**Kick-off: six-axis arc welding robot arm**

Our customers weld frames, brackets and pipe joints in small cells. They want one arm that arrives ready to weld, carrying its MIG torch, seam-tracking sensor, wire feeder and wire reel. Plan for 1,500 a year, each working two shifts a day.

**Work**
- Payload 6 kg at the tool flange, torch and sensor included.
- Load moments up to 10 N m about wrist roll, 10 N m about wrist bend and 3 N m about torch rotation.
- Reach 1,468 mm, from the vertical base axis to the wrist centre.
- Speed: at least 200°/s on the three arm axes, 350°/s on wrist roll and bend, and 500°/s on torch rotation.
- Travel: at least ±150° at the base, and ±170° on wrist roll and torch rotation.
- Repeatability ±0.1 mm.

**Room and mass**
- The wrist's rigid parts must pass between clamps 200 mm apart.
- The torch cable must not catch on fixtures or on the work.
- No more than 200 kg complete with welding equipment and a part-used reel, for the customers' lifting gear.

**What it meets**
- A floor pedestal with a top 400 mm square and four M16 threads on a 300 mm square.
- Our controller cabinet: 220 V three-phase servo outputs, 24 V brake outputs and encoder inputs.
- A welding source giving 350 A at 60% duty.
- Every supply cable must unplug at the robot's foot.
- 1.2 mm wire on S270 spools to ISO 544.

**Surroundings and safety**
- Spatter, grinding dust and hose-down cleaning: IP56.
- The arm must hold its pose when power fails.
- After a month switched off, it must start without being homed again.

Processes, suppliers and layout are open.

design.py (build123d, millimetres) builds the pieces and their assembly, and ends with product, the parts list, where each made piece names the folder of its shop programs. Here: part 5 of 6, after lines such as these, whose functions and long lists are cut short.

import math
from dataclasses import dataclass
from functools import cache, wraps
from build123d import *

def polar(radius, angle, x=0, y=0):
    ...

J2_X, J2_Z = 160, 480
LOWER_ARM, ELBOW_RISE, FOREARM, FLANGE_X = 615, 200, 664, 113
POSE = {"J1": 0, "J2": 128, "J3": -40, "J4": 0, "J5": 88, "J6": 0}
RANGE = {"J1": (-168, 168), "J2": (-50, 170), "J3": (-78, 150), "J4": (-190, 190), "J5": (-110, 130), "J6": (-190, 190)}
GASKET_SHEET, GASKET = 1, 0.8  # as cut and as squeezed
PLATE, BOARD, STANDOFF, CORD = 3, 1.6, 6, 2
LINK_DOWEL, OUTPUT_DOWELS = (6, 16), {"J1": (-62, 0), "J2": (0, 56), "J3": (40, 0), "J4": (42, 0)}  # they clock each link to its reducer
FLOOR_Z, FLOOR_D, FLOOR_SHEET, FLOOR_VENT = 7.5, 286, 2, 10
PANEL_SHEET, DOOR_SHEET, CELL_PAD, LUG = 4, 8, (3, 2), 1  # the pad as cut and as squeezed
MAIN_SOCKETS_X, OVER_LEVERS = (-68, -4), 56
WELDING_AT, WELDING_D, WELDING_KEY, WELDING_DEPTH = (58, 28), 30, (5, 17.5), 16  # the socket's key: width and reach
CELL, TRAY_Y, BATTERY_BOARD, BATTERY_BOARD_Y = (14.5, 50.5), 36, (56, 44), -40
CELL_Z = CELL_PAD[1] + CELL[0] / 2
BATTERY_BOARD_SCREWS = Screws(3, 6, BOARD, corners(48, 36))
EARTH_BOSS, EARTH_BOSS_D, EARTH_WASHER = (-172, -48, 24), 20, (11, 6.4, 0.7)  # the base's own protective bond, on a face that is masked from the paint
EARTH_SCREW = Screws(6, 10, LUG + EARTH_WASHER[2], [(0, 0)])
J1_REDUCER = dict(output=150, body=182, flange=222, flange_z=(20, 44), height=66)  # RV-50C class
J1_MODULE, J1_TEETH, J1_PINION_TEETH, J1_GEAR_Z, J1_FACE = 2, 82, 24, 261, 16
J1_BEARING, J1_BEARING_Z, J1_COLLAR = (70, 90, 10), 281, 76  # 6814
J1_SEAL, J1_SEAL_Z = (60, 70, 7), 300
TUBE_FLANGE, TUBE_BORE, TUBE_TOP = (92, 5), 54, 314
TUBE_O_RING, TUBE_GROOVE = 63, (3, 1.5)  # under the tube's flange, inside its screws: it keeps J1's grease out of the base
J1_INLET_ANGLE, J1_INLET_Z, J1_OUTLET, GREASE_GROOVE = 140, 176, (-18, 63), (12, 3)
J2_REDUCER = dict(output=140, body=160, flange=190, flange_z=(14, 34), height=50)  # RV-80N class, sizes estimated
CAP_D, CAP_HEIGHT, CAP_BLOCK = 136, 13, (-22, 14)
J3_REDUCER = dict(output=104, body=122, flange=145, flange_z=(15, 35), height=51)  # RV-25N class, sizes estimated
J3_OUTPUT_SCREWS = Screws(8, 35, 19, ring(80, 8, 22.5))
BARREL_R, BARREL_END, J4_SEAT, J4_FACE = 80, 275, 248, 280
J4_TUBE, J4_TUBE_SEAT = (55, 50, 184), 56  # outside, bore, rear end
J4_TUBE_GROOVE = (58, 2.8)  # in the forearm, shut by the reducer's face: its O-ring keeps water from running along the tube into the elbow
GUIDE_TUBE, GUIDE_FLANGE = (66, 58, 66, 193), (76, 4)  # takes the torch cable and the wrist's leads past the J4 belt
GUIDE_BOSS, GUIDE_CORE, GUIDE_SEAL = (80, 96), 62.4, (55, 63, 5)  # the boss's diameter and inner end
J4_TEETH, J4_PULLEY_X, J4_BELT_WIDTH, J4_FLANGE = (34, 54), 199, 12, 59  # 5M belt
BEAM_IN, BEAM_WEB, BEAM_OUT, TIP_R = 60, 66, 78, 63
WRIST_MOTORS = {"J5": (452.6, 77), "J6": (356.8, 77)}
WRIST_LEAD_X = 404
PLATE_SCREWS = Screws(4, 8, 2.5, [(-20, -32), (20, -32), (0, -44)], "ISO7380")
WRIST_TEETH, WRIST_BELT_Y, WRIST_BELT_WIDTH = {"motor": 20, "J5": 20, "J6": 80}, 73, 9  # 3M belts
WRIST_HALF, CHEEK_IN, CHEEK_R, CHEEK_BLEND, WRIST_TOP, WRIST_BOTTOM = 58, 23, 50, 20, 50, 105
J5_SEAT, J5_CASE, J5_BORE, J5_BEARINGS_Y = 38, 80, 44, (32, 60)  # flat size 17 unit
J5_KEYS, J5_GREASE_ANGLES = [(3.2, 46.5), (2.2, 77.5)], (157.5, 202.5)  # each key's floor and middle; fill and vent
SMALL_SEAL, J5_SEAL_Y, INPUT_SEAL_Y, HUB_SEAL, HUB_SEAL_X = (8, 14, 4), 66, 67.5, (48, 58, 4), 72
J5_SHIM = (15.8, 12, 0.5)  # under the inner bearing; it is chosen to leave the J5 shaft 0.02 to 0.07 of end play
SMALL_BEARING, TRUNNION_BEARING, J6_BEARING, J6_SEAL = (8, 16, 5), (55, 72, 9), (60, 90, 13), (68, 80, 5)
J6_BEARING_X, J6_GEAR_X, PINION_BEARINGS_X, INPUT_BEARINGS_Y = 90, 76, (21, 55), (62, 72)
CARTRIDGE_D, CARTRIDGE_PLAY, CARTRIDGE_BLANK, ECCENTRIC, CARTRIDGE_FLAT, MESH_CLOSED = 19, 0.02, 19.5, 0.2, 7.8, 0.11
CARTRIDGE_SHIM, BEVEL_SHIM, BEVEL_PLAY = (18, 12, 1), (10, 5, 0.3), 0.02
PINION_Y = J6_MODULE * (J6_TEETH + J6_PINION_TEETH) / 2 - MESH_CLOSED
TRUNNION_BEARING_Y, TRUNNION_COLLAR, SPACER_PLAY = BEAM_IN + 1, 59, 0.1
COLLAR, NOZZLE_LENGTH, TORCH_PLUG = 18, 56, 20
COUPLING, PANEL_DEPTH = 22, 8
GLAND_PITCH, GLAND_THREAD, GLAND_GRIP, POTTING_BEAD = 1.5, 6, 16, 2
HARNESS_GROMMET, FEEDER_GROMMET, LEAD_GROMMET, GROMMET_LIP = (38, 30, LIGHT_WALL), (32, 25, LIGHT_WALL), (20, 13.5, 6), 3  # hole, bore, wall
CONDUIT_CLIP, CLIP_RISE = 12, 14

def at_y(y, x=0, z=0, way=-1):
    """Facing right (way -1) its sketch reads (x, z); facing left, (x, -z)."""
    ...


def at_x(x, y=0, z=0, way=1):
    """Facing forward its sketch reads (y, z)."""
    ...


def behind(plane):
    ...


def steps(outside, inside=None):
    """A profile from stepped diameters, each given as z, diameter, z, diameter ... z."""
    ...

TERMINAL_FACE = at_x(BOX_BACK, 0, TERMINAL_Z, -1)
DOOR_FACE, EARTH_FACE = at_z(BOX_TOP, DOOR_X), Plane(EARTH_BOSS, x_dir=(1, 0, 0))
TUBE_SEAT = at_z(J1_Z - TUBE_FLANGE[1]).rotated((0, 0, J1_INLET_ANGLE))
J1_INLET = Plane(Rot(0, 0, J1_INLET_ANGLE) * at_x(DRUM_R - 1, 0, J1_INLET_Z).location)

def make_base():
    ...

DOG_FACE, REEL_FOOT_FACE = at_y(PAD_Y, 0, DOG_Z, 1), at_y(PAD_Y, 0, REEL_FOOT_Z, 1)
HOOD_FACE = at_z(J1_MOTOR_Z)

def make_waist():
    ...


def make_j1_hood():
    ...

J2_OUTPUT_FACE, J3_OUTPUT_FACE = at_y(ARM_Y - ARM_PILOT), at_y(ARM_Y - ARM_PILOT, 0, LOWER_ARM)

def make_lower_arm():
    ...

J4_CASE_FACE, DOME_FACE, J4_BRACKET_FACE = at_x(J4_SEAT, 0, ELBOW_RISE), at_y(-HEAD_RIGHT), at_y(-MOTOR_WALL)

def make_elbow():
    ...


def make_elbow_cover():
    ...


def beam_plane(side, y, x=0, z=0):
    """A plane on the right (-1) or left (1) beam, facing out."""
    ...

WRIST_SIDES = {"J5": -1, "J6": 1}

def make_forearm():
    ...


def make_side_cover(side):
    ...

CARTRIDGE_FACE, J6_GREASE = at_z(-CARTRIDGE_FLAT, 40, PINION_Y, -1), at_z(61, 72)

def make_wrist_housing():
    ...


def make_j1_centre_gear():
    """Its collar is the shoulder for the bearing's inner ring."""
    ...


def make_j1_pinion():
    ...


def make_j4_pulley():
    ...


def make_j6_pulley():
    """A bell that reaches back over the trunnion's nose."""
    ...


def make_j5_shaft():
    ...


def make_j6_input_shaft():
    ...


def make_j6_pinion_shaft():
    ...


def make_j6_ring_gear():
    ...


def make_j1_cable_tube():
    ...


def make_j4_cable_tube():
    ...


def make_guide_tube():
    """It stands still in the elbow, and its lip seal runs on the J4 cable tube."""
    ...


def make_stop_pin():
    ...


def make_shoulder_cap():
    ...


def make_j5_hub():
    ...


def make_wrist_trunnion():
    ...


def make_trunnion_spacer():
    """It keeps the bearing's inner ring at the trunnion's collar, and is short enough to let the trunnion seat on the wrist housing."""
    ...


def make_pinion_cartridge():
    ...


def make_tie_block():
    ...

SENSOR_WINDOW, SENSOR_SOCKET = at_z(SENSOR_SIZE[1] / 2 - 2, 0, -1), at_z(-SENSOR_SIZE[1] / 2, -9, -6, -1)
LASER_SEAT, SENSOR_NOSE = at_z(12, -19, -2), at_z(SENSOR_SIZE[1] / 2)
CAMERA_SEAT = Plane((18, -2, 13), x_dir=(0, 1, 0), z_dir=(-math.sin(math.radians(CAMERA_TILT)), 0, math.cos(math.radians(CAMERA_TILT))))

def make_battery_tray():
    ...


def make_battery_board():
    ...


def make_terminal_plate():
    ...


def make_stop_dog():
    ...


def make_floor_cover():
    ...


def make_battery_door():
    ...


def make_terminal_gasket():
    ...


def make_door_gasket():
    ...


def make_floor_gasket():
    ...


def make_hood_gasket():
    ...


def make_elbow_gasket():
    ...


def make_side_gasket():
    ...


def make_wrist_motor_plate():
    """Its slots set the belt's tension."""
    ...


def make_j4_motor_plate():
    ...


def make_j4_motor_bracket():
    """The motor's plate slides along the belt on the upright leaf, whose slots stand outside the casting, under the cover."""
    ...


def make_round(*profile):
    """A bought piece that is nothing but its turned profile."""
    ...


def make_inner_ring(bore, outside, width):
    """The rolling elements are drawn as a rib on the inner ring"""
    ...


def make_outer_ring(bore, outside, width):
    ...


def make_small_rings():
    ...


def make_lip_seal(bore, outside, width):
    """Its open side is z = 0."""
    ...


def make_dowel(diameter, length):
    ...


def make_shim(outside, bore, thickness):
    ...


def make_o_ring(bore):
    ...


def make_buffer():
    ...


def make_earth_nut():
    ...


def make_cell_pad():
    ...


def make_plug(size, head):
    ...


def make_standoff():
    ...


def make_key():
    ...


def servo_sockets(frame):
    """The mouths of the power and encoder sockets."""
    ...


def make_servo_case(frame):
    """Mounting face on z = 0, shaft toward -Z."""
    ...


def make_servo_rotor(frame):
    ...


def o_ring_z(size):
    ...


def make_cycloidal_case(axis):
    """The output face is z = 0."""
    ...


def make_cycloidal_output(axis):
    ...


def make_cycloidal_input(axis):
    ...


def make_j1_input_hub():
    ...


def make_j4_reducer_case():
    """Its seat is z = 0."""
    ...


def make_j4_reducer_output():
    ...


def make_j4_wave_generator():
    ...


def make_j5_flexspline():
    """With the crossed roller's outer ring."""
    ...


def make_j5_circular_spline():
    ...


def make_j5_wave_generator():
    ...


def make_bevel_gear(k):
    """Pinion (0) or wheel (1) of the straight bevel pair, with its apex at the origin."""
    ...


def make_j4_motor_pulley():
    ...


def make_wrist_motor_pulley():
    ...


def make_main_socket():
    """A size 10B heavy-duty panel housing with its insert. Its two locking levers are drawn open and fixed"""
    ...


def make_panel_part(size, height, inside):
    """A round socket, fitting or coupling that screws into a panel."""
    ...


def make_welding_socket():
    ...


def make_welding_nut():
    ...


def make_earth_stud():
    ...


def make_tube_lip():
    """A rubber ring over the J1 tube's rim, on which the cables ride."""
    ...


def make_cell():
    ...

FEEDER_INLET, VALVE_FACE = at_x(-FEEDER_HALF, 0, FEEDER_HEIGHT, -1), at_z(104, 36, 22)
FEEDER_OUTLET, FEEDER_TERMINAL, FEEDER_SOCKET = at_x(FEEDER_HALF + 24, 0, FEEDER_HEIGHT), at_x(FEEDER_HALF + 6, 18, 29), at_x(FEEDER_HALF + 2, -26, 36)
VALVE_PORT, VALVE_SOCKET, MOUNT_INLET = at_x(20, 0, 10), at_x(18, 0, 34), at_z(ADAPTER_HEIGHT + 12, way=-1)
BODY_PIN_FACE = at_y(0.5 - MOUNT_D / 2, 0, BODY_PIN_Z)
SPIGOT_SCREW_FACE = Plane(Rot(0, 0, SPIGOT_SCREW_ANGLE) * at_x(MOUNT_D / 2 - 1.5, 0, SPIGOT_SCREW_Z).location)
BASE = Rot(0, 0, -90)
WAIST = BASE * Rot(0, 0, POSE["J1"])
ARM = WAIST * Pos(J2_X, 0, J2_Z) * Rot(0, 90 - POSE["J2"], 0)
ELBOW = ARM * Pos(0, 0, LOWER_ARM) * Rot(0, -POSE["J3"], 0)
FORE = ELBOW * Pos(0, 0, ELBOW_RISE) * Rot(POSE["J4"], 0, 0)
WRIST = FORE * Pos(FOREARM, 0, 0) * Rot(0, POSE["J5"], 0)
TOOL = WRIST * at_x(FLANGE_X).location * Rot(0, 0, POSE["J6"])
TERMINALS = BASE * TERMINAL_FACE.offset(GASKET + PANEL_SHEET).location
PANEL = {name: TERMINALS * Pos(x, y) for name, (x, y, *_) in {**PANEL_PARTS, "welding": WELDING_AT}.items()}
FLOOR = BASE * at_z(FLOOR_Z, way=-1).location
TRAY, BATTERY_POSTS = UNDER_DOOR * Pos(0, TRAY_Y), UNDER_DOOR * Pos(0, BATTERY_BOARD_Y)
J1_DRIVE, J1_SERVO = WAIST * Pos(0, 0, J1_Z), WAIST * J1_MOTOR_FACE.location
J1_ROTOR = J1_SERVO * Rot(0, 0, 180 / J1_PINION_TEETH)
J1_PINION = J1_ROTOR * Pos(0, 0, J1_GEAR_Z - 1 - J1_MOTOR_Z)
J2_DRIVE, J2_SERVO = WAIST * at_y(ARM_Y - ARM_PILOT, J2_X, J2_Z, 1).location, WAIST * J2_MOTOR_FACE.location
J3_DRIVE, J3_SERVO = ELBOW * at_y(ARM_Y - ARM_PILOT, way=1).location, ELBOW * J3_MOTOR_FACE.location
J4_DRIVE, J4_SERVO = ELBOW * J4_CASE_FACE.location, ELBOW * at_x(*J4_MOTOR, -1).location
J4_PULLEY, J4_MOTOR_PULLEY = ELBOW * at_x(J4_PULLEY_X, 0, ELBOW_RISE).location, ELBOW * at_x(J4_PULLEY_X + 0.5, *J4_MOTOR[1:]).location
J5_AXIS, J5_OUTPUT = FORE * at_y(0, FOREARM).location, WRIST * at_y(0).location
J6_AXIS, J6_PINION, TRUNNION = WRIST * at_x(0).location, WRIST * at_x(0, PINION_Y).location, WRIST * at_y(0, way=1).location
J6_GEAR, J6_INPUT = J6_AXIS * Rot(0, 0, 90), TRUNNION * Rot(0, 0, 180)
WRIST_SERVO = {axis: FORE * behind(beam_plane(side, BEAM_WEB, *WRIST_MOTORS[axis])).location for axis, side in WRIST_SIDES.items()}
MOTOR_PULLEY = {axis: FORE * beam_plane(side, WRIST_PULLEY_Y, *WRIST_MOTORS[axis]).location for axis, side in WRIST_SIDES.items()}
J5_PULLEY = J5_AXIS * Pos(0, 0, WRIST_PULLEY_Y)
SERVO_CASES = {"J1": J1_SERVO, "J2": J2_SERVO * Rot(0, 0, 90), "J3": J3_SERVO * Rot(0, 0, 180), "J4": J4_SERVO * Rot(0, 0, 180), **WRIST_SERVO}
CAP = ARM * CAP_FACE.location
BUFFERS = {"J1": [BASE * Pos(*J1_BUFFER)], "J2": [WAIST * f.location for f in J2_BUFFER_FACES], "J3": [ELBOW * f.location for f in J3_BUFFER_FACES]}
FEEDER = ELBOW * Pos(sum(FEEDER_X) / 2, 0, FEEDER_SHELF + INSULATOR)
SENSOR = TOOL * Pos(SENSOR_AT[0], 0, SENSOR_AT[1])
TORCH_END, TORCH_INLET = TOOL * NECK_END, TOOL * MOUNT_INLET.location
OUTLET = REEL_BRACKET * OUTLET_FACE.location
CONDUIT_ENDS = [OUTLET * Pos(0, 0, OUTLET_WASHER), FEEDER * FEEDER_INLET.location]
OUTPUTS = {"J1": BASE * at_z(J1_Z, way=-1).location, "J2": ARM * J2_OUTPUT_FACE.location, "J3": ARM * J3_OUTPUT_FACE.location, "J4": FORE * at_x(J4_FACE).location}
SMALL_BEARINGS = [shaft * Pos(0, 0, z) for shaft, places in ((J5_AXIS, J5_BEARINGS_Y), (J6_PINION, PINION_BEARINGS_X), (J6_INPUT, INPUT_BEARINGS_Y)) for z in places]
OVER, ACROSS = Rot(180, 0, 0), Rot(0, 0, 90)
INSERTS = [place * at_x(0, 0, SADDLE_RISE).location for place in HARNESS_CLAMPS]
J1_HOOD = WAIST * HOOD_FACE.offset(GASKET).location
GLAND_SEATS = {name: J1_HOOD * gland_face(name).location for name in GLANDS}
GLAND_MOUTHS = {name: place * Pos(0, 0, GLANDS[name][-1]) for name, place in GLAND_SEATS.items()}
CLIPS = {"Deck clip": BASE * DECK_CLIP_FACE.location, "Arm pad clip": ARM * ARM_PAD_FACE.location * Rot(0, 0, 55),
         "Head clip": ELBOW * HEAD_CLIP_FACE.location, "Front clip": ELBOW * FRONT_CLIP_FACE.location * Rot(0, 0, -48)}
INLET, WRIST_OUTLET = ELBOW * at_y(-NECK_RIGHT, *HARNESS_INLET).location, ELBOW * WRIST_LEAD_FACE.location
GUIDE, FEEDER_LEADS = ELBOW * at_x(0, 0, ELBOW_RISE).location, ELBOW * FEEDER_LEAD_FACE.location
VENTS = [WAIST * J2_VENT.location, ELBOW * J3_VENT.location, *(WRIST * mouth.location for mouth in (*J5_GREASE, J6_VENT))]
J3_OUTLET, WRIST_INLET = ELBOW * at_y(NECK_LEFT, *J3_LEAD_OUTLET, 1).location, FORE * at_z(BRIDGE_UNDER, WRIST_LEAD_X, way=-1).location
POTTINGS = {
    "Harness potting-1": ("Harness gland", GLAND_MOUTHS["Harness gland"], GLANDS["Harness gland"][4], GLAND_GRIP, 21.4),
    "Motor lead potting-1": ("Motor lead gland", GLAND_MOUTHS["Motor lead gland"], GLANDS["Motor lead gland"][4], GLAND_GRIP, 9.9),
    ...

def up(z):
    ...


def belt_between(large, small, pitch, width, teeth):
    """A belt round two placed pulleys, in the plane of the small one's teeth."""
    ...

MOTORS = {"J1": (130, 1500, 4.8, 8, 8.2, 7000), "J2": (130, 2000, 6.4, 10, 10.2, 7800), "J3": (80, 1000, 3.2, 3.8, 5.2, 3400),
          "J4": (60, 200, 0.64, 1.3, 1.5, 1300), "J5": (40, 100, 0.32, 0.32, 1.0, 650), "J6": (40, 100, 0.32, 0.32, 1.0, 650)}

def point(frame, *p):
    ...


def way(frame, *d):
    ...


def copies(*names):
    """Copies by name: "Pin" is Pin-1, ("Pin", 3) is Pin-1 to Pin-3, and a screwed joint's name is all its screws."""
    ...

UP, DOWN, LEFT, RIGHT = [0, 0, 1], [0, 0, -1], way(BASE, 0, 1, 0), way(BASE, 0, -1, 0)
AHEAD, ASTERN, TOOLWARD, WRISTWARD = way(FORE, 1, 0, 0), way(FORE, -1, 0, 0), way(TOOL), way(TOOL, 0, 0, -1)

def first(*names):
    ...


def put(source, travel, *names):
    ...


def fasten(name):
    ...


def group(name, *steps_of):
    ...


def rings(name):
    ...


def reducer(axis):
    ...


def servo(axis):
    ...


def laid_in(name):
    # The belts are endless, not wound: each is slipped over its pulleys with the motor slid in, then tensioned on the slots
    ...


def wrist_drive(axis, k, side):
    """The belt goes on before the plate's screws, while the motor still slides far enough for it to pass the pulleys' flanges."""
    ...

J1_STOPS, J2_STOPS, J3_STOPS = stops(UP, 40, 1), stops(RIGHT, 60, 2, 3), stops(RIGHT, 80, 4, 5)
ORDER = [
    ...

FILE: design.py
    group("foot", first("Base"), put(UP, 20, "J1 tube O-ring"), put(UP, 30, "J1 cable tube"), fasten("Cable tube screw"), *J1_STOPS[1], fasten("J1 buffer screw"), put(way(BASE * J1_INLET.location), 20, "Grease plug-1")),
    put(DOWN, 150, "@foot"), fasten("J1 output screw"),
    *(put(DOWN, 110, name) for name in ("Harness saddle-1", "Base clamp insert", "Harness cap-1")), fasten("Base clamp screw"), put(DOWN, 180, "Deck clip"), fasten("Deck clip screw"),
    put(UP, 60, "J1 lip seal", "Grease plug-2"), put(UP, 60, "Tube lip"),
    # The hood and the three harness clamps are listed where they go on; their screws are tightened once the harness is through
    group("hood", first("J1 hood"), *(put(way(place), 15, name) for name, place in GLAND_SEATS.items())),
    put(UP, 80, "Hood gasket"), put(UP, 100, "@hood"), fasten("Hood screw"),
    group("J1 drive", first(*servo("J1")), put(DOWN, 60, "J1 pinion"), fasten("J1 set screw")),
    put(UP, 300, "@J1 drive"), fasten("J1 motor screw"), put(LEFT, 40, "Stop dog"), fasten("Stop dog screw"),
    # J2 and the lower arm
    group("J2 gearing", first(*reducer("J2")), put(LEFT, 30, "J2 O-ring"), put(RIGHT, 20, "Link dowel-2")),
    put(RIGHT, 100, "@J2 gearing"), fasten("J2 case screw"), *J2_STOPS[1], fasten("J2 buffer screw"),
    put(LEFT, 220, *servo("J2")), fasten("J2 motor screw"), fasten("J2 input screw"), put(way(VENTS[0]), 20, "Vent plug-1"),
    put(RIGHT, 80, "Lower arm"), fasten("J2 output screw"), put(RIGHT, 50, "Grease plug-3", "Grease plug-4"), put(RIGHT, 60, "Shoulder cap"), fasten("Shoulder cap screw"),
    put(RIGHT, 40, "Tie block"), fasten("Tie block screw"),
    put(RIGHT, 90, "Harness saddle-2", "Harness saddle-3"), put(RIGHT, 70, ("Arm clamp insert", 2)), put(RIGHT, 60, "Harness cap-2", "Harness cap-3"), fasten("Arm clamp screw"),

    # The elbow with both its drives
    group("J3 gearing", first(*reducer("J3")), put(LEFT, 30, "J3 O-ring"), put(RIGHT, 20, "Link dowel-3")),
    group("J4 gearing", first("J4 reducer case", "J4 reducer output", "J4 wave generator"), put(ASTERN, 20, "J4 pulley"), fasten("J4 pulley screw")),
    group("J4 drive", first(*servo("J4")), put(AHEAD, 30, "J4 motor plate"), fasten("J4 motor screw"), put(AHEAD, 80, "J4 motor bracket"), fasten("J4 tension screw"),
          put(AHEAD, 30, "J4 motor pulley"), fasten("J4 set screw")),
    group("guide", first("Guide tube"), put(AHEAD, 20, "Guide seal")),
    group("elbow", first("Elbow"), put(RIGHT, 100, "@J3 gearing"), fasten("J3 case screw"), *J3_STOPS[1], fasten("J3 buffer screw"),
          put(LEFT, 150, *servo("J3")), fasten("J3 motor screw"), fasten("J3 input screw"), put(way(VENTS[1]), 20, "Vent plug-2"),
          put(AHEAD, 90, "@J4 gearing"), fasten("J4 case screw"), put(RIGHT, 80, "@J4 drive"), fasten("J4 bracket screw"), laid_in("J4 belt"),
          put(RIGHT, 90, "Harness grommet"), put(LEFT, 50, "Lead grommet-1"), put(way(FEEDER_LEADS), 30, "Feeder grommet"), put(way(WRIST_OUTLET), 30, "Lead grommet-3"), put(ASTERN, 150, "@guide")),
    put(LEFT, 80, "@elbow"), fasten("J3 output screw"),
    group("forearm", first("Forearm"), put(ASTERN, 20, "Link dowel-4", "J4 tube O-ring")),
    put(AHEAD, 30, "@forearm"), fasten("J4 output screw"), put(AHEAD, 560, "J4 cable tube"), fasten("J4 tube screw"), put(way(WRIST_INLET), 130, "Lead grommet-2"), fasten("Blanking screw"),
    # The wrist, on the bench
    group("pinion shaft", first("J6 pinion shaft"), put(WRISTWARD, 60, *rings(4)), put(WRISTWARD, 60, "Pinion cartridge"), put(WRISTWARD, 30, *rings(3))),
    group("retainer", first("Bearing retainer"), put(WRISTWARD, 15, "J6 lip seal", "Retainer O-ring")),
    group("spindle", first("Tool flange"), put(WRISTWARD, 30, "@retainer"), put(WRISTWARD, 20, *rings("J6")), put(WRISTWARD, 20, "J6 ring gear"), fasten("Ring gear screw"), put(TOOLWARD, 15, "Tool dowel")),
    group("wrist", first("Wrist housing"), {"put": ["Bevel wheel-1"], "path": [[4.5 * v for v in WRISTWARD], [40 * v for v in LEFT]]},
          put(TOOLWARD, 110, "Cartridge shim", "J6 hub seal"), put(TOOLWARD, 110, "@pinion shaft"), fasten("Bevel set screw"),
          put(TOOLWARD, 60, "@spindle"), fasten("Retainer screw"), fasten("Cartridge screw"),
          put(way(WRIST), 20, "Wrist grease plug"), *(put(way(VENTS[k - 1]), 20, f"Vent plug-{k}") for k in (3, 4, 5)),
          put(RIGHT, 30, "J5 flexspline", "J5 circular spline"), fasten("J5 case screw"), put(RIGHT, 40, "J5 shim")),
    put(AHEAD, 140, "@wrist"),
    # The outer bearing is pressed onto the bare shaft; the inner one follows in the trunnion, with the shaft's head on the anvil.
    group("J6 input set", first("J6 input shaft"), put(RIGHT, 35, *rings(6))),
    group("trunnion", first("Wrist trunnion"), put(RIGHT, 20, *rings("Trunnion")), put(LEFT, 20, "Wrist shaft seal-2"), put(LEFT, 35, "@J6 input set"),
          put(RIGHT, 25, *rings(5)), put(RIGHT, 20, "Bevel shim"), put(RIGHT, 20, "Bevel pinion"), put(RIGHT, 20, "Trunnion spacer")),
    put(LEFT, 40, "@trunnion"), fasten("Trunnion screw"), put(LEFT, 20, "J6 pulley"), fasten("J6 pulley screw"),
    # The wave generator goes on its shaft on the bench, and is turned slowly as it enters the flexspline.
    group("J5 shaft set", first("J5 shaft"), put(AHEAD, 10, "J5 key-1"), put(LEFT, 30, "J5 wave generator"), put(LEFT, 15, *rings(1)), put(RIGHT, 30, *rings(2))),
    put(RIGHT, 70, "@J5 shaft set"), put(RIGHT, 40, "J5 hub"), fasten("J5 spline screw"), fasten("J5 hub screw"), put(RIGHT, 25, "Wrist shaft seal-1"),
    put(AHEAD, 10, "J5 key-2"), put(RIGHT, 20, "Wrist motor pulley-3"), fasten("J5 pulley set screw"),
    *wrist_drive("J5", 1, RIGHT), *wrist_drive("J6", 2, LEFT),
    # Feeder, terminals, batteries and covers. The inner earth nut goes on after its lug, but is listed with the plate
    group("feeder", first("Wire feeder"), put(way(FEEDER), 40, "Gas valve"), put(ASTERN, 20, "Conduit coupling-2"), put(AHEAD, 20, "Feeder plug"), put(AHEAD, 35, "Feeder union nut"),
          put(way(FEEDER * OVER), 20, "Feeder insulator"), put(way(FEEDER * OVER), 120, "Feeder bracket"), fasten("Feeder screw")),
    put(LEFT, 180, "@feeder"), fasten("Feeder bracket screw"),
    group("terminals", first("Terminal plate"), put(way(TERMINALS), 30, "Motor socket", "Encoder socket", "Welding socket", "Feeder socket", "Gas fitting", "Sensor socket-1", "Earth stud"), fasten("Socket screw"),
          put(way(TERMINALS * OVER), 20, "Earth nut-1", "Welding socket nut"), put(way(TERMINALS), 15, "Earth nut-2")),
    put(way(TERMINALS), 20, "Terminal gasket"), put(way(TERMINALS), 40, "@terminals"), fasten("Terminal plate screw"), put(UP, 150, "Earth washer"), put(UP, 160, "Earth screw"),
    group("batteries", first("Battery door"), put(DOWN, 20, ("Door standoff", 4), "Cell pad"), *(put(DOWN, 20, cell) for cell in copies(("Backup cell", 3))),
          put(DOWN, 25, "Battery tray", "Battery board"), fasten("Tray screw"), fasten("Battery board screw")),
    {"put": list(POTTINGS), "in_place": "poured"},
    put(RIGHT, 30, "Elbow gasket", "Side gasket-1"), put(RIGHT, 40, "Elbow cover", "Right cover"), fasten("Elbow cover screw"), fasten("J5 cover screw"),
    put(LEFT, 30, "Side gasket-2"), put(LEFT, 30, "Left cover"), fasten("J6 cover screw"),
    # Reel
    group("reel holder", first("Reel bracket"), put(LEFT, 20, "Reel spindle"), fasten("Spindle screw"), put(LEFT, 60, "Cup pin", "Guard pin"), put(LEFT, 120, "Reel brake felt-1"),
          put(way(OUTLET * OVER), 20, "Outlet bush"), put(way(OUTLET), 20, "Outlet washer"), put(way(OUTLET), 25, "Conduit coupling-1")),
    group("reel brake", first("Brake cup"), put(RIGHT, 40, "Reel brake felt-2")),
    put(LEFT, 60, "Reel spacer"), put(LEFT, 40, "@reel holder"), fasten("Reel bracket screw"), put(LEFT, 120, "Wire spool", "Welding wire"),
    put(LEFT, 45, "@reel brake"), put(LEFT, 35, "Reel spring"), put(LEFT, 125, "Reel guard"), put(LEFT, 25, "Reel knob"),
    # Torch and seam sensor
    # The two torch cable plugs come crimped on their cable and are plugged in with it; here they go in ahead of it
    group("mount", first("Collision mount"), put(WRISTWARD, 70, "Torch plug"), fasten("Spigot set screw"), put(way(TOOL * SPIGOT_SCREW_FACE.location), 15, "Spigot screw cap")),
    put(TOOLWARD, 20, "Torch adapter"), fasten("Tool screw"), put(TOOLWARD, 15, "Mount dowel"), put(TOOLWARD, 20, "@mount"), fasten("Mount screw"), put(TOOLWARD, 30, "Mount ring"),
    put(TOOLWARD, 20, "Torch body"), put(way(TOOL * BODY_PIN_FACE.location), 25, "Torch body pin"), put(TOOLWARD, 45, "Torch neck"), fasten("Neck set screw"),
    *(put(way(TORCH_END), 60, name) for name in ("Gas diffuser", "Contact tip", "Gas nozzle")),
    group("sensor", first("Sensor housing"), put(TOOLWARD, 40, "Line laser"), put(way(SENSOR * CAMERA_SEAT.location), 40, "Seam camera"), put(TOOLWARD, 10, "Sensor window"),
          put(TOOLWARD, 10, "Spatter slide"), put(TOOLWARD, 10, "Slide frame"), fasten("Slide screw"),
          put(WRISTWARD, 20, "Sensor socket-2"), put(way(TOOL, 0, -1, 0), 40, ("Sensor standoff", 2)), put(way(TOOL, 0, -1, 0), 40, "Sensor board"), fasten("Sensor board screw"),
          *(put(way(TOOL, 0, -1, 0), 10, name) for name in ("Sensor gasket", "Sensor lid")), fasten("Sensor lid screw")),
    group("sensor bracket", first("Sensor plate"), put(LEFT, 20, ("Neck saddle", 2)), fasten("Saddle screw"), put(RIGHT, 20, ("Sensor spacer", 2)), put(RIGHT, 20, "Spatter shield"),
          put(RIGHT, 20, "@sensor"), fasten("Sensor screw")),
    put(way(TOOL, 0, -1, 0), 70, "@sensor bracket"), put(way(TOOL, 0, 1, 0), 50, ("Neck cap", 2)), fasten("Clamp screw"),
    put(RIGHT, 30, "Arm pad clip"), fasten("Pad clip screw"), put(UP, 30, "Head clip"), fasten("Head clip screw"), put(AHEAD, 10, "Front clip"), fasten("Front clip screw"),
    # The base is shut once all its cables are in.
    put(UP, 30, "Door gasket"), put(UP, 40, "@batteries"), fasten("Door screw"), put(DOWN, 20, "Floor gasket"),
    group("floor", first("Floor cover"), put(UP, 10, "Vent membrane")), put(DOWN, 20, "@floor"), fasten("Floor screw"),
]


PIPE, ORBIT = (880, 0, 900), 115  # the circle that the wrist centre follows


def over_seam(angle, lift=0, roll=0):
    """Joint moves that hold the flange down and the neck toward the pipe, at that angle round it."""
    x, y = polar(ORBIT, angle, *PIPE[:2])
    out, rise, reach = math.hypot(x, y) - J2_X, PIPE[2] + lift - J2_Z, math.hypot(FOREARM, ELBOW_RISE)
    span = math.hypot(out, rise)
    shoulder = math.atan2(rise, out) + math.acos((LOWER_ARM**2 + span**2 - reach**2) / (2 * LOWER_ARM * span))
    pitch = math.degrees(math.atan2(rise - LOWER_ARM * math.sin(shoulder), out - LOWER_ARM * math.cos(shoulder)) - math.atan2(ELBOW_RISE, FOREARM))
    waist, shoulder = math.degrees(math.atan2(y, x)), math.degrees(shoulder)
    angles = {"J1": waist, "J2": shoulder, "J3": pitch + 90 - shoulder, "J4": roll, "J5": 90 + pitch, "J6": 90 + waist - angle}
    return {axis: round(value - POSE[axis], 1) for axis, value in angles.items()}


SHOW = [
    {"move": over_seam(80, 180, -45), "seconds": 1.2},
    {"move": over_seam(80), "seconds": 0.7},
    *({"move": {**over_seam(80 + 32 * k), "reel": 20 * k}, "seconds": 0.5, "steady": True} for k in range(1, 7)),
    {"move": {**over_seam(272, 220, 50), "J1": -40}, "seconds": 0.9},
    {"move": {axis: 0 for axis in RANGE}, "seconds": 1.2},
]

# ---------------------------------------------------------------- wiring
# Controller and welding power source stand in cabinets of their own: every cable ends at the base's terminal plate.
#   220 V three-phase, six servo drivers, Motor socket:    J1 8.2 A, J2 10.2 A, J3 5.2 A, J4 1.5 A, J5 and J6 1 A; peaks of seconds 2.5 times that
#   24 V, six brake outputs, Motor socket:                 0.9 A on J1 and J2, 0.5 A on J3, 0.3 A on J4 to J6; two cores beside those of each motor
#   5 V and RS-485, six encoder inputs, Encoder socket:    0.15 A each, screened pairs
#   3.6 V, three cells, battery board:                     0.1 mA an encoder, on the third pair of its cable, which it joins at the Encoder socket
#   24 V, the power source's feeder output, Feeder socket: feeder motor 3.4 A with its tachometer, gas valve 0.2 A
#   24 V, the controller's torch crash input, Feeder socket: 0.01 A through the collision mount's closed switch, by feeder cable, Euro pins and torch cable
#   24 V, laser enable and Ethernet, Sensor socket:        0.1 A; the sensor board makes 5 V, 0.4 A, for camera and laser
#   Welding current, Welding socket:                       350 A at 60% duty, 270 A without end, on parallel strands that twist easily; it returns through the work
# The stop buttons on cabinet and pendant open the drivers' contactor and the brake outputs, so all six brakes fall.

# Motor leads: mm2, brake amps, power plug, encoder plug. Motors and brakes have loose, fine-stranded PTFE cores, etched for the potting, which slide on each other
# as a joint twists them; the encoders' cables are screened, each screen on a pin of its own.
# J1 is taken on 600 free, with half a coil round the axis in the base: 280 degrees a metre. J4 is taken on 570, from a loop behind the elbow
# through both tubes: 333. The encoder cables bear 400, the welding strands 450, and the gas hose, which only crosses J1, 334.
MOTOR_LEADS = {"J1": (1.5, 0.9, "M23", "M17"), "J2": (2.5, 0.9, "M23", "M17"), "J3": (0.75, 0.5, "M17", "M12 8"),
               **dict.fromkeys(("J4", "J5", "J6"), (0.25, 0.3, "Micro-Fit 2x3", "JST GH 7"))}
MOTOR_POLES, ENCODER_POLES, BRAKE_MM2 = 6, 7, 0.25
WELDING_AMPS = 270
ETHERNET = {"TX+": "yellow", "TX-": "orange", "RX+": "white", "RX-": "blue"}
SENSOR_CORES = [("+24V", "brown", 0.1), ("GND", "black", 0.1), ("LASER_ON", "grey", 0.01), *((net, colour, 0.02) for net, colour in ETHERNET.items())]


def end(copy, by, mouth, exit=None, **more):
    """A plug or wire end that comes out along its frame's +Z."""
    return {"on": copies(copy)[0], "by": by, "at": point(mouth), "out": way(mouth), **({"exit": exit} if exit else {"row": way(mouth, 1, 0, 0)}), **more}


def behind_plate(copy, by, place, depth=PANEL_DEPTH, **more):
    return end("Terminal plate", by, place * up(-depth) * OVER, drawn=copies(copy)[0], **more)


def clipped(name):
    return {"by": copies(name)[0], "at": point(CLIPS[name], 0, 0, CLIP_RISE), "along": way(CLIPS[name], 1, 0, 0)}


def gripped(copy, middle, **more):
    return {"by": copy, "at": point(middle), "along": way(middle), **more}


def potted(copy):
    _, mouth, _, length, _ = POTTINGS[copy]
    return gripped(copy, mouth * up(-length / 2), after=copy)


def led(frame, *points):
    return [point(frame, *p) for p in points]


def servo_ends(*axes):
    forward, downward = way(WAIST, 1, 0, 0), way(WAIST, 0, 0, -1)
    exits = {"J1": (forward, forward), "J2": (None, downward), "J3": (AHEAD, AHEAD)}
    return {
        f"{axis} {lead}": end(f"{axis} servo", plug, SERVO_CASES[axis] * mouth.location, exit, keyed=f"label {axis}", **({"fitted_in_place": True} if axis in exits else {}))
        for axis in axes
        for lead, plug, mouth, exit in zip(("power", "encoder"), MOTOR_LEADS[axis][2:], servo_sockets(MOTORS[axis][0]), exits.get(axis, (None, None)))
    }


def motor_cores(axis, source, place, to, to_place=0):
    """place: which group of pins the axis takes in a plug that several share; a modular insert is numbered straight through"""
    (size, brake, *_), amps = MOTOR_LEADS[axis], MOTORS[axis][4]
    cores = [("U", size, "red", amps), ("V", size, "white", amps), ("W", size, "black", amps), ("PE", size, "green-yellow", 0), ("BRAKE+", BRAKE_MM2, "brown", brake), ("BRAKE-", BRAKE_MM2, "blue", brake)]
    return [[f"{axis}_{net}", f"{source}.{MOTOR_POLES * place + n}", f"{to} power.{MOTOR_POLES * to_place + n}", f"{mm2} mm2 flex PTFE 600 V {colour}", load] for n, (net, mm2, colour, load) in enumerate(cores, 1)]


def encoder_cable(axis, source, place, to, to_place=0):
    cores = [("5V", "red", 0.15), ("0V", "black", 0.15), ("DATA+", "blue", 0.02), ("DATA-", "white", 0.02), ("BAT", "orange", 0.001), ("GND", "brown", 0.001), ("SCREEN", "grey", 0)]
    return {"kind": "6x0.14 screened twisted-pair robot cable", "d": 5, "from": source, "to": f"{to} encoder",
            "cores": [[net if net == "GND" else f"{axis}_{net}", str(ENCODER_POLES * place + n), str(ENCODER_POLES * to_place + n), colour, load] for n, (net, colour, load) in enumerate(cores, 1)]}


def wrist_joint(other, side):
    """One half of the two plug pairs under the elbow cover, at which the wrist's leads part from the arm's."""
    plugs = (("wrist power", "Micro-Fit 2x6", 244), ("wrist encoder", "Micro-Fit 2x8", 226))
    return {name: {"body": "elbow", "by": plug, "at": point(ELBOW, 147, -140, z), "out": way(ELBOW, side, 0, 0), "row": way(ELBOW, 0, 1, 0), "mates": f"{other}.{name}"} for name, plug, z in plugs}


VALVE = FEEDER * VALVE_FACE.location
FAR_PLUGS = {**{axis: (axis, 0) for axis in RANGE}, **{axis: ("wrist", k) for k, axis in enumerate(WRIST_SIDES)}}
ARM_HARNESS = {
    "name": "Arm",
    "after": "@terminals",
    "ends": {
        **servo_ends("J1", "J2", "J3", "J4"),
        **wrist_joint("Wrist", 1),
        "motors": behind_plate("Motor socket", "heavy-duty", TERMINALS * Pos(MAIN_SOCKETS_X[0], 0), 14, amps=16),
        "encoders": behind_plate("Encoder socket", "heavy-duty", TERMINALS * Pos(MAIN_SOCKETS_X[1], 0), 14, amps=10, keyed="coding pins"),
        "welding in": behind_plate("Welding socket", "heavy-duty", PANEL["welding"], WELDING_DEPTH, amps=350, keyed="single pole, bayonet", fitted_in_place=True),
        "feeder in": behind_plate("Feeder socket", "M17", PANEL["feeder"]),
        "gas in": end("Gas fitting", "fitting", PANEL["gas"] * up(-PANEL_DEPTH) * OVER),
        "earth": end("Earth stud", "ring M6", PANEL["earth"] * Plane((0, 0, -PANEL_SHEET), x_dir=(0, 0, -1), z_dir=(-0.8, 0.6, 0)).location),
        "base earth": end("Base", "ring M6", BASE * Plane(EARTH_BOSS, x_dir=(0, 0, 1), z_dir=(0.6, -0.8, 0)).location),
        "backup": {"board": "Battery board-1", "ref": "J4"},
        "welding": end("Wire feeder", "screw", FEEDER * FEEDER_TERMINAL.location, amps=350, pitch=9),
        "feeder": end("Wire feeder", "M17", FEEDER * FEEDER_SOCKET.location, fitted_in_place=True),
        "gas": end("Gas valve", "fitting", VALVE * VALVE_PORT.location),
        "valve": end("Gas valve", "M8 3", VALVE * VALVE_SOCKET.location),
    },
    "holds": {
        "base": gripped("Base clamp insert-1", INSERTS[0]), "waist": potted("Harness potting-1"), "motor leads": potted("Motor lead potting-1"),
        "lower window": gripped("Arm clamp insert-1", INSERTS[1]), "upper window": gripped("Arm clamp insert-2", INSERTS[2]),
        "inlet": potted("Inlet potting-1"), "J3 outlet": potted("J3 lead potting-1"), "feeder leads": potted("Feeder lead potting-1"),
    },
    "runs": [
        ["motors", 175, "base"], ["encoders", 150, "base"], ["welding in", 166, "base"], ["feeder in", 170, "base"], ["gas in", 184, "base"],
        {"cover": "braid", "via": ["backup", 150, *led(BASE, (-170, -36, 105), (-180, -14, 84)), "encoders"]},
        ["motors", 200, *led(BASE, (-190, -45, 100), (-195, 15, 108), (-222, 50, 104)), "earth"],
        ["motors", 130, *led(BASE, (-180, -82, 66), (-150, -84, 44)), "base earth"],
        ["base", 605, *led(BASE, (-25, -66, 72), (45, -62, 74), (72, 5, 86), (38, 44, 110), (3, 20, 160), (0, 16, 200), (0, 16, 300), (0, 22, 348)), "motor leads"],
        {"cover": "shrink", "via": ["motor leads", 145, *led(WAIST, (-8, 100, 385)), "J1 power"]},
        ["motor leads", 220, *led(WAIST, (5, 110, 385), (-10, 125, 440)), "J1 encoder"],
        {"cover": "shrink", "via": ["motor leads", 280, *led(WAIST, (0, 115, 372), (-15, 150, 420), (-25, 115, 478)), "J2 power"]},
        ["motor leads", 155, *led(WAIST, (20, 100, 382)), "J2 encoder"],
        ["base", 600, *led(BASE, (-25, -64, 52), (44, -58, 48), (64, 5, 62), (25, 25, 105), (0, 0, 160), (-5, -2, 200), (-5, 0, 300), (-7, -16, 346)), "waist"],
        {"via": ["waist", 465, *led(WAIST, (0, -115, 345), (-10, -160, 300), (15, -195, 325), (30, -168, 405), (60, -160, 466), (25, -152, 520)), "lower window"], "cover": "white sleeve"},
        {"cover": "ties", "via": ["lower window", 384, *led(ARM, (-100, -126, 250), (-113, -125, 340), (-100, -125, 440)), "upper window"]},
        {"via": ["upper window", 485, *led(ARM, (-66, -155, 570), (-92, -172, 620), (-77, -172, 680)), *led(ELBOW, (-40, -165, 70), (40, -150, 92), (98, -105, 86)), "inlet"], "cover": "white sleeve"},
        ["inlet", 105, "J3 outlet"],
        {"cover": "shrink", "via": ["J3 outlet", 175, *led(ELBOW, (125, 88, 84), (85, 84, 86)), "J3 power"]},
        ["J3 outlet", 175, *led(ELBOW, (122, 90, 80)), "J3 encoder"],
        {"cover": "ties", "via": ["inlet", 265, *led(ELBOW, (112, -18, 115), (128, -40, 195), (130, -62, 236), (132, -98, 236)), "J4 power"]},
        ["inlet", 250, *led(ELBOW, (108, -20, 115), (118, -40, 195), (117, -62, 230), (116, -98, 230)), "J4 encoder"],
        ["inlet", 120, "feeder leads"],
        {"cover": "sleeve", "via": ["feeder leads", 105, "welding"]},
        {"cover": "shrink", "via": ["feeder leads", 68, "feeder"]},
        ["feeder leads", 185, *led(ELBOW, (8, 20, 185), (-8, 26, 228)), "gas"],
        ["feeder leads", 190, *led(ELBOW, (14, 22, 185), (8, 30, 235), (-14, 24, 268)), "valve"],
        *({"cover": "ties", "via": ["inlet", length, *led(ELBOW, (110, -22, 115), (122, -42, 195), (132, -62, z - 6), (160, -80, z), (186, -108, z)), plug]}
          for plug, z, length in (("wrist power", 244, 335), ("wrist encoder", 226, 325))),
    ],
    "wires": [
        *(core for k, axis in enumerate(RANGE) for core in motor_cores(axis, "motors", k, *FAR_PLUGS[axis])),
        *([net, f"backup.{2 * k + n}", f"encoders.{ENCODER_POLES * k + 4 + n}", f"AWG26 flex {colour}", 0.001]
          for k, axis in enumerate(RANGE) for n, net, colour in ((1, f"{axis}_BAT", "orange"), (2, "GND", "brown"))),
        *(["WELD+", f"welding in.{k}", f"welding.{k}", "16 mm2 flex silicone black", WELDING_AMPS / 4] for k in (1, 2, 3, 4)),
        *(["PE", f"motors.{6 * MOTOR_POLES + n}", f"{lug}.1", "2.5 mm2 green-yellow"] for n, lug in enumerate(("earth", "base earth"), 1)),
    ],
    "cables": [
        *(encoder_cable(axis, "encoders", k, *FAR_PLUGS[axis]) for k, axis in enumerate(RANGE)),
        {"kind": "2x0.5 robot cable", "d": 5, "from": "feeder in", "to": "feeder", "cores": [["FEED+", "1", "1", "red", 3.4], ["FEED-", "2", "2", "black", 3.4]]},
        {"kind": "5x0.14 robot cable", "d": 4.2, "from": "feeder in", "to": "feeder",
         "cores": [["TACHO+", "3", "3", "brown", 0.05], ["TACHO", "4", "4", "white", 0.01], ["TACHO-", "5", "5", "blue", 0.05], ["CRASH+", "6", "6", "orange", 0.01], ["CRASH", "7", "7", "grey", 0.01]]},
        {"kind": "2x0.25 robot cable", "d": 4.2, "from": "feeder in", "to": "valve", "cores": [["VALVE+", "8", "1", "brown", 0.2], ["VALVE-", "9", "3", "blue", 0.2]]},
        {"kind": "fluoropolymer hose 6x4 for 200 C", "d": 6, "from": "gas in", "to": "gas"},
    ],
}
WRIST_HARNESS = {
    "name": "Wrist",
    "after": "@terminals",
    "ends": {**servo_ends(*WRIST_SIDES), **wrist_joint("Arm", -1)},
    "holds": {"outlet": potted("Wrist lead potting-1"), "bridge": potted("Wrist lead potting-2")},
    "runs": [
        *([plug, 165, *led(ELBOW, (112, -112, z), (124, -60, z - 2), (120, -30, 242)), "outlet"] for plug, z in (("wrist power", 246), ("wrist encoder", 240))),
        {"cover": "sleeve", "via": ["outlet", 570, *led(ELBOW, (42, -17, 282), (6, -8, 252), (35, 0, 219)), *led(FORE, (100, 0, 16), (315, 0, 15), (378, 0, 17)), "bridge"]},
        *(["bridge", length, *led(FORE, (WRIST_LEAD_X, -18 * side, z), (WRIST_LEAD_X - 6 * side, -56 * side, z), (WRIST_LEAD_X - 28 * side, -68 * side, z)), f"{axis} {lead}"]
          for axis, side in WRIST_SIDES.items() for lead, z, length in (("power", 77 + 7 * side, 165), ("encoder", 77 - 7 * side, 150))),
    ],
    "wires": [core for k, axis in enumerate(WRIST_SIDES) for core in motor_cores(axis, "wrist power", k, axis)],
    "cables": [encoder_cable(axis, "wrist encoder", k, axis) for k, axis in enumerate(WRIST_SIDES)],
}
TORCH_CABLE = {
    "name": "Torch cable",
    "after": "Mount screw-1",
    "ends": {
        "feeder": end("Wire feeder", "heavy-duty", FEEDER * FEEDER_OUTLET.offset(TORCH_PLUG).location, drawn="Feeder plug-1", amps=350, keyed="Euro connector"),
        "torch": end("Collision mount", "heavy-duty", TORCH_INLET * up(TORCH_PLUG), drawn="Torch plug-1", amps=350),
    },
    "runs": [{"cover": "sleeve", "via": ["feeder", 832, *led(FORE, (190, 0, -3), (330, 0, -4), (450, 0, 8), (560, 0, 50), (630, 0, 42), (FOREARM + 2, 0, -30)), "torch"]}],
    "wires": [
        *(["WELD+", f"feeder.{k}", f"torch.{k}", "10 mm2 flex silicone black", WELDING_AMPS / 5] for k in range(1, 6)),
        *([net, f"feeder.{k}", f"torch.{k}", "AWG24 flex PTFE black", 0.01] for k, net in ((6, "CRASH+"), (7, "CRASH"))),
    ],
    "cables": [{"kind": "black silicone gas hose for 180 C, with the wire liner inside", "d": 8, "from": "feeder", "to": "torch"}],
}
SENSOR_CABLE = {
    "name": "Sensor cable",
    "after": "Front clip screw-1",
    "ends": {"plate": behind_plate("Sensor socket-1", "M12 8", PANEL["sensor"], fitted_in_place=True), "sensor": end("Sensor socket-2", "M12 8", SENSOR * SENSOR_SOCKET.offset(14).location)},
    "holds": {"base": clipped("Deck clip"), "waist": gripped("Sensor gland-1", GLAND_MOUTHS["Sensor gland"] * up(-GLAND_GRIP / 2)),
              "arm": clipped("Arm pad clip"), "head": clipped("Head clip"), "front": clipped("Front clip")},
    "runs": [
        {"cover": "conduit 9", "via": ["plate", 228, *led(BASE, (-120, 72, 124)), "base"]},
        ["base", 570, *led(BASE, (45, 88, 138), (82, 62, 88), (66, 24, 48), (30, 8, 74), (20, 6, 130), (17, 4, 200), (17, 4, 290), (19, -14, 331)), "waist"],
        {"cover": "conduit 9", "via": ["waist", 825, *led(WAIST, (20, -125, 332), (-20, -190, 262), (-85, -235, 270), (-122, -240, 347), (-154, -215, 510), (-204, -190, 674)), "arm"]},
        {"cover": "conduit 9", "via": ["arm", 700, *led(ARM, (-40, -172, 530)), *led(ELBOW, (25, -150, 0), (-20, -125, 120), (-47, -135, 185), (-9, -120, 245), (80, -85, 288)), "head"]},
        {"cover": "conduit 9", "via": ["head", 185, *led(ELBOW, (238, -86, 270), (251, -100, 205)), "front", 1060, *led(ELBOW, (310, -10, 30), (380, 40, -90), (440, 0, -190), (480, -100, -205),
                                                                (520, -180, -140), (570, -205, -40), (630, -170, 25)), "sensor"]},
    ],
    "cables": [{"kind": "8x0.25 screened twisted-pair robot cable", "d": 6.8, "from": "plate", "to": "sensor",
                "cores": [[net, str(n), str(n), colour, amps] for n, (net, colour, amps) in enumerate(SENSOR_CORES, 1)]}],
}
SENSOR_LEADS = {
    "name": "Sensor leads",
    "after": "Sensor board screw-1",
    "ends": {
        "socket": end("Sensor socket-2", "solder", SENSOR * SENSOR_SOCKET.offset(-PANEL_DEPTH).location * OVER, pitch=1),
        "camera": end("Seam camera", "lead", SENSOR * CAMERA_SEAT.location * OVER, pitch=1),
        "inlet": {"board": "Sensor board-1", "ref": "J1", "fitted_in_place": True},
        "outlet": {"board": "Sensor board-1", "ref": "J2", "fitted_in_place": True},
    },
    "runs": [["socket", 20, "inlet"], {"via": ["socket", 70, *led(SENSOR, (0, -11, -22), (19, -8, -8)), "camera"], "cover": "twisted"}, ["outlet", 28, "camera"]],
    "wires": [
        *([net, f"socket.{n}", f"inlet.{pin}", f"AWG28 PTFE {colour}", amps] for n, (pin, (net, colour, amps)) in enumerate(zip((3, 4, 1), SENSOR_CORES), 1)),
        *([net, f"socket.{n + 1}", f"camera.{n}", f"AWG30 PTFE {colour}", 0.02] for n, (net, colour) in enumerate(ETHERNET.items(), 3)),
        ["+5V", "outlet.1", "camera.1", "AWG28 PTFE red", 0.3], ["GND", "outlet.2", "camera.2", "AWG28 PTFE black", 0.3],
    ],
}
LASER_LEADS = {
    "name": "Laser leads",
    "after": "Sensor board screw-1",
    "ends": {"laser": end("Line laser", "lead", SENSOR * LASER_SEAT.location * OVER, pitch=1), "board": {"board": "Sensor board-1", "ref": "J3"}},
    "runs": [["laser", 24, "board"]],
    "wires": [["+5V", "board.2", "laser.1", "AWG28 PTFE red", 0.08], ["LASER", "board.1", "laser.2", "AWG28 PTFE black", 0.08]],
}
CELL_LEADS = [
    {
        "name": f"Cell lead {k}",
        "after": "Battery board screw-1",
        "ends": {"cell": end(f"Backup cell-{k}", "lead", TRAY * at_y(-CELL[1] / 2, (k - 2) * CELL[0], CELL_Z).location, pitch=2), "board": {"board": "Battery board-1", "ref": f"J{k}"}},
        "runs": [["cell", 45, "board"]],
        "wires": [[f"CELL{k}", "cell.1", "board.1", "AWG26 red", 0.001], ["GND", "cell.2", "board.2", "AWG26 black", 0.001]],
    }
    for k in (1, 2, 3)
]
HARNESSES = [ARM_HARNESS, WRIST_HARNESS, TORCH_CABLE, SENSOR_CABLE, SENSOR_LEADS, LASER_LEADS, *CELL_LEADS]


def passing(body, frame, at, heading):
    return [body, point(frame, *at), way(frame, *heading)]


# The lined conduit that leads the welding wire from the reel to the feeder, with a boot at each end.
# It is 1,600 long, for couplings that come 1,340 apart at most. The wire inside it is left off
CONDUIT_WAY = [
    passing("waist", CONDUIT_ENDS[0], (0, 0, COUPLING), (0, 0, 1)),
    passing("waist", WAIST, (-256, 204, 805), (-0.6, 0.1, 0.8)),
    passing("waist", WAIST, (-380, 238, 825), (-0.95, 0.2, -0.2)),
    passing("waist", WAIST, (-695, 180, 733), (-0.8, -0.55, -0.1)),
    passing("lower arm", ARM, (-645, 47, 836), (0, -0.75, 0.65)),
    passing("elbow", ELBOW, (-562, -107, -15), (0.65, -0.3, 0.7)),
    passing("elbow", ELBOW, (-327, -95, 150), (0.7, 0.55, 0.45)),
    passing("elbow", CONDUIT_ENDS[1], (0, 0, COUPLING), (0, 0, -1)),
]
CONDUIT = [{"d": 11, "finish": "#d4203a plastic", "through": CONDUIT_WAY}, *({"d": 22, "finish": "black rubber", "through": boot} for boot in (CONDUIT_WAY[:2], CONDUIT_WAY[-2:]))]


if __name__ == "__main__":
    assembly = Compound(children=[
        BASE * make_base(),  # Base-1
        BASE * TUBE_SEAT.location * make_j1_cable_tube(),  # J1 cable tube-1
        BASE * TUBE_SEAT.offset(-TUBE_GROOVE[1] / 2).location * make_o_ring(TUBE_O_RING),  # J1 tube O-ring-1
        BASE * up(TUBE_TOP) * make_tube_lip(),  # Tube lip-1
        FLOOR * make_floor_gasket(),  # Floor gasket-1
        FLOOR * up(GASKET) * make_floor_cover(),  # Floor cover-1
        FLOOR * up(GASKET) * OVER * make_round(*steps((-FLOOR_SHEET - 1, FLOOR_VENT, 0, FLOOR_VENT + 2 * GROMMET_LIP, GROMMET_LIP))),  # Vent membrane-1
        BASE * TERMINAL_FACE.location * make_terminal_gasket(),  # Terminal gasket-1
        TERMINALS * up(-PANEL_SHEET) * make_terminal_plate(),  # Terminal plate-1
        TERMINALS * Pos(MAIN_SOCKETS_X[0], 0) * make_main_socket(),  # Motor socket-1
        TERMINALS * Pos(MAIN_SOCKETS_X[1], 0) * make_main_socket(),  # Encoder socket-1
        PANEL["welding"] * make_welding_socket(),  # Welding socket-1
        PANEL["welding"] * OVER * up(PANEL_SHEET) * make_welding_nut(),  # Welding socket nut-1
        PANEL["feeder"] * make_panel_part(16, 18, PANEL_DEPTH),  # Feeder socket-1
        PANEL["gas"] * make_panel_part(12, 20, PANEL_DEPTH),  # Gas fitting-1
        *[place * make_panel_part(12, 14, PANEL_DEPTH) for place in (PANEL["sensor"], SENSOR * SENSOR_SOCKET.location)],  # Sensor socket
        PANEL["earth"] * make_earth_stud(),  # Earth stud-1
        *[PANEL["earth"] * side * up(LUG) * make_earth_nut() for side in (OVER * up(PANEL_SHEET), up(4))],  # Earth nut
        BASE * EARTH_FACE.offset(EARTH_SCREW.grip).location * make_shim(*EARTH_WASHER),  # Earth washer-1
        BASE * DOOR_FACE.location * make_door_gasket(),  # Door gasket-1
        BASE * DOOR_FACE.offset(GASKET).location * make_battery_door(),  # Battery door-1
        TRAY * make_battery_tray(),  # Battery tray-1
        TRAY * make_cell_pad(),  # Cell pad-1
        *[TRAY * at_y(0, k * CELL[0], CELL_Z).location * make_cell() for k in (-1, 0, 1)],  # Backup cell
        *[BATTERY_POSTS * Pos(p) * make_standoff() for p in BATTERY_BOARD_SCREWS.points],  # Door standoff
        BATTERY_POSTS * up(STANDOFF) * make_battery_board(),  # Battery board-1
        *[place * make_buffer() for places in BUFFERS.values() for place in places],  # Stop buffer
        *[place * make_stop_pin() for places in BUFFERS.values() for place in places],  # Stop pin
        *[OUTPUTS[axis] * Pos(*p, -LINK_DOWEL[1] / 2) * make_dowel(*LINK_DOWEL) for axis, p in OUTPUT_DOWELS.items()],  # Link dowel
        J1_DRIVE * make_cycloidal_output("J1"),  # J1 reducer output-1
        J1_DRIVE * make_cycloidal_case("J1"),  # J1 reducer case-1
        J1_DRIVE * make_j1_input_hub(),  # J1 reducer input-1
        J1_DRIVE * up(o_ring_z(J1_REDUCER)) * make_o_ring(J1_REDUCER["body"] - 3),  # J1 O-ring-1
        WAIST * up(J1_GEAR_Z) * make_j1_centre_gear(),  # J1 centre gear-1
        WAIST * up(J1_BEARING_Z) * make_inner_ring(*J1_BEARING),  # J1 bearing inner ring-1
        WAIST * up(J1_BEARING_Z) * make_outer_ring(*J1_BEARING),  # J1 bearing outer ring-1
        WAIST * up(J1_SEAL_Z) * make_lip_seal(*J1_SEAL),  # J1 lip seal-1
        WAIST * make_waist(),  # Waist-1
        WAIST * HOOD_FACE.location * make_hood_gasket(),  # Hood gasket-1
        J1_HOOD * make_j1_hood(),  # J1 hood-1
        SERVO_CASES["J1"] * make_servo_case(130),  # J1 servo-1
        J1_ROTOR * make_servo_rotor(130),  # J1 rotor-1

        J1_PINION * make_j1_pinion(),  # J1 pinion-1
        WAIST * DOG_FACE.location * make_stop_dog(),  # Stop dog-1
        *[place * make_plug(10, 0) for place in (BASE * J1_INLET.location, WAIST * HOOD_FACE.location * Pos(J1_OUTLET), CAP, ARM * J3_OUTPUT_FACE.offset(J3_OUTPUT_SCREWS.grip).location)],  # Grease plug
        *[place * make_plug(6, 0) for place in VENTS],  # Vent plug
        J2_DRIVE * make_cycloidal_case("J2"),  # J2 reducer case-1
        ARM * behind(J2_OUTPUT_FACE).location * make_cycloidal_output("J2"),  # J2 reducer output-1
        J2_DRIVE * make_cycloidal_input("J2"),  # J2 reducer input-1
        J2_DRIVE * up(o_ring_z(J2_REDUCER)) * make_o_ring(J2_REDUCER["body"] - 3),  # J2 O-ring-1
        SERVO_CASES["J2"] * make_servo_case(130),  # J2 servo-1
        J2_SERVO * make_servo_rotor(130),  # J2 rotor-1
        ARM * make_lower_arm(),  # Lower arm-1
        CAP * make_shoulder_cap(),  # Shoulder cap-1
        CAP * Pos(*CAP_BLOCK, CAP_HEIGHT) * make_tie_block(),  # Tie block-1
        J3_DRIVE * make_cycloidal_case("J3"),  # J3 reducer case-1
        ARM * behind(J3_OUTPUT_FACE).location * make_cycloidal_output("J3"),  # J3 reducer output-1
        J3_DRIVE * make_cycloidal_input("J3"),  # J3 reducer input-1
        J3_DRIVE * up(o_ring_z(J3_REDUCER)) * make_o_ring(J3_REDUCER["body"] - 3),  # J3 O-ring-1
        SERVO_CASES["J3"] * make_servo_case(80),  # J3 servo-1
        J3_SERVO * make_servo_rotor(80),  # J3 rotor-1
        ELBOW * make_elbow(),  # Elbow-1
        ELBOW * DOME_FACE.location * make_elbow_gasket(),  # Elbow gasket-1
        ELBOW * DOME_FACE.offset(GASKET).location * make_elbow_cover(),  # Elbow cover-1
        J4_DRIVE * make_j4_reducer_case(),  # J4 reducer case-1
        J4_DRIVE * make_j4_reducer_output(),  # J4 reducer output-1
        J4_DRIVE * make_j4_wave_generator(),  # J4 wave generator-1
        J4_PULLEY * make_j4_pulley(),  # J4 pulley-1
        ELBOW * J4_BRACKET_FACE.location * make_j4_motor_bracket(),  # J4 motor bracket-1
        J4_SERVO * OVER * make_j4_motor_plate(),  # J4 motor plate-1
        SERVO_CASES["J4"] * make_servo_case(60),  # J4 servo-1
        J4_SERVO * make_servo_rotor(60),  # J4 rotor-1
        J4_MOTOR_PULLEY * make_j4_motor_pulley(),  # J4 motor pulley-1
        belt_between(J4_PULLEY, J4_MOTOR_PULLEY, 5, J4_BELT_WIDTH, J4_TEETH),  # J4 belt-1
        FORE * make_forearm(),  # Forearm-1
        FORE * at_x(0).location * make_j4_cable_tube(),  # J4 cable tube-1
        FORE * at_x(J4_FACE + J4_TUBE_GROOVE[1] / 2).location * make_o_ring(J4_TUBE[0]),  # J4 tube O-ring-1
        GUIDE * make_guide_tube(),  # Guide tube-1
        GUIDE * up(GUIDE_TUBE[3] - GUIDE_SEAL[2]) * make_lip_seal(*GUIDE_SEAL),  # Guide seal-1
        *[FORE * at_y(y).location * make_side_gasket() for y in (-BEAM_OUT, BEAM_OUT + GASKET)],  # Side gasket
        FORE * beam_plane(-1, BEAM_OUT + GASKET).location * make_side_cover(-1),  # Right cover-1
        FORE * beam_plane(1, BEAM_OUT + GASKET).location * make_side_cover(1),  # Left cover-1
        FORE * at_y(-BEAM_WEB, *WRIST_MOTORS["J5"]).location * make_wrist_motor_plate(),  # Wrist motor plate-1
        FORE * at_y(BEAM_WEB + PLATE_SCREWS.grip, *WRIST_MOTORS["J6"]).location * make_wrist_motor_plate(),  # Wrist motor plate-2
        WRIST_SERVO["J5"] * make_servo_case(40),  # J5 servo-1
        WRIST_SERVO["J5"] * make_servo_rotor(40),  # J5 rotor-1
        WRIST_SERVO["J6"] * make_servo_case(40),  # J6 servo-1
        WRIST_SERVO["J6"] * make_servo_rotor(40),  # J6 rotor-1
        *[place * make_wrist_motor_pulley() for place in (*MOTOR_PULLEY.values(), J5_PULLEY)],  # Wrist motor pulley
        belt_between(J5_AXIS, MOTOR_PULLEY["J5"], 3, WRIST_BELT_WIDTH, (WRIST_TEETH["motor"], WRIST_TEETH["J5"])),  # J5 belt-1
        belt_between(J5_AXIS, MOTOR_PULLEY["J6"], 3, WRIST_BELT_WIDTH, (WRIST_TEETH["motor"], WRIST_TEETH["J6"])),  # J6 belt-1
        J5_AXIS * make_j5_shaft(),  # J5 shaft-1
        J5_OUTPUT * up(J5_BEARINGS_Y[0]) * make_shim(*J5_SHIM),  # J5 shim-1
        *[J5_AXIS * at_x(floor, 0, middle).location * make_key() for floor, middle in J5_KEYS],  # J5 key
        *[place * make_lip_seal(*SMALL_SEAL) for place in (J5_AXIS * up(J5_SEAL_Y), TRUNNION * up(INPUT_SEAL_Y))],  # Wrist shaft seal
        J5_AXIS * make_j5_hub(),  # J5 hub-1
        J5_AXIS * make_j5_circular_spline(),  # J5 circular spline-1
        J5_AXIS * make_j5_wave_generator(),  # J5 wave generator-1
        J5_OUTPUT * make_j5_flexspline(),  # J5 flexspline-1
        *[place * make_small_rings()[0] for place in SMALL_BEARINGS],  # Wrist bearing inner ring
        *[place * make_small_rings()[1] for place in SMALL_BEARINGS],  # Wrist bearing outer ring
        WRIST * make_wrist_housing(),  # Wrist housing-1
        WRIST * J6_GREASE.location * make_plug(6, 2),  # Wrist grease plug-1
        TRUNNION * make_wrist_trunnion(),  # Wrist trunnion-1
        TRUNNION * up(TRUNNION_BEARING_Y) * make_inner_ring(*TRUNNION_BEARING),  # Trunnion bearing inner ring-1
        TRUNNION * up(TRUNNION_BEARING_Y) * make_outer_ring(*TRUNNION_BEARING),  # Trunnion bearing outer ring-1
        TRUNNION * up(WRIST_HALF) * make_trunnion_spacer(),  # Trunnion spacer-1
        J6_INPUT * make_j6_pulley(),  # J6 pulley-1
        J6_INPUT * make_j6_input_shaft(),  # J6 input shaft-1
        J6_INPUT * up(PINION_Y) * make_bevel_gear(0),  # Bevel pinion-1
        J6_PINION * make_bevel_gear(1),  # Bevel wheel-1
        J6_PINION * make_j6_pinion_shaft(),  # J6 pinion shaft-1
        J6_PINION * make_pinion_cartridge(),  # Pinion cartridge-1
        J6_PINION * Pos(0, ECCENTRIC, PINION_BEARINGS_X[0]) * make_shim(*CARTRIDGE_SHIM),  # Cartridge shim-1
        J6_INPUT * up(INPUT_BEARINGS_Y[0]) * make_shim(*BEVEL_SHIM),  # Bevel shim-1
        J6_AXIS * up(HUB_SEAL_X) * OVER * make_lip_seal(*HUB_SEAL),  # J6 hub seal-1
        J6_GEAR * make_j6_ring_gear(),  # J6 ring gear-1
        J6_AXIS * up(J6_BEARING_X) * make_inner_ring(*J6_BEARING),  # J6 bearing inner ring-1
        J6_AXIS * up(J6_BEARING_X) * make_outer_ring(*J6_BEARING),  # J6 bearing outer ring-1
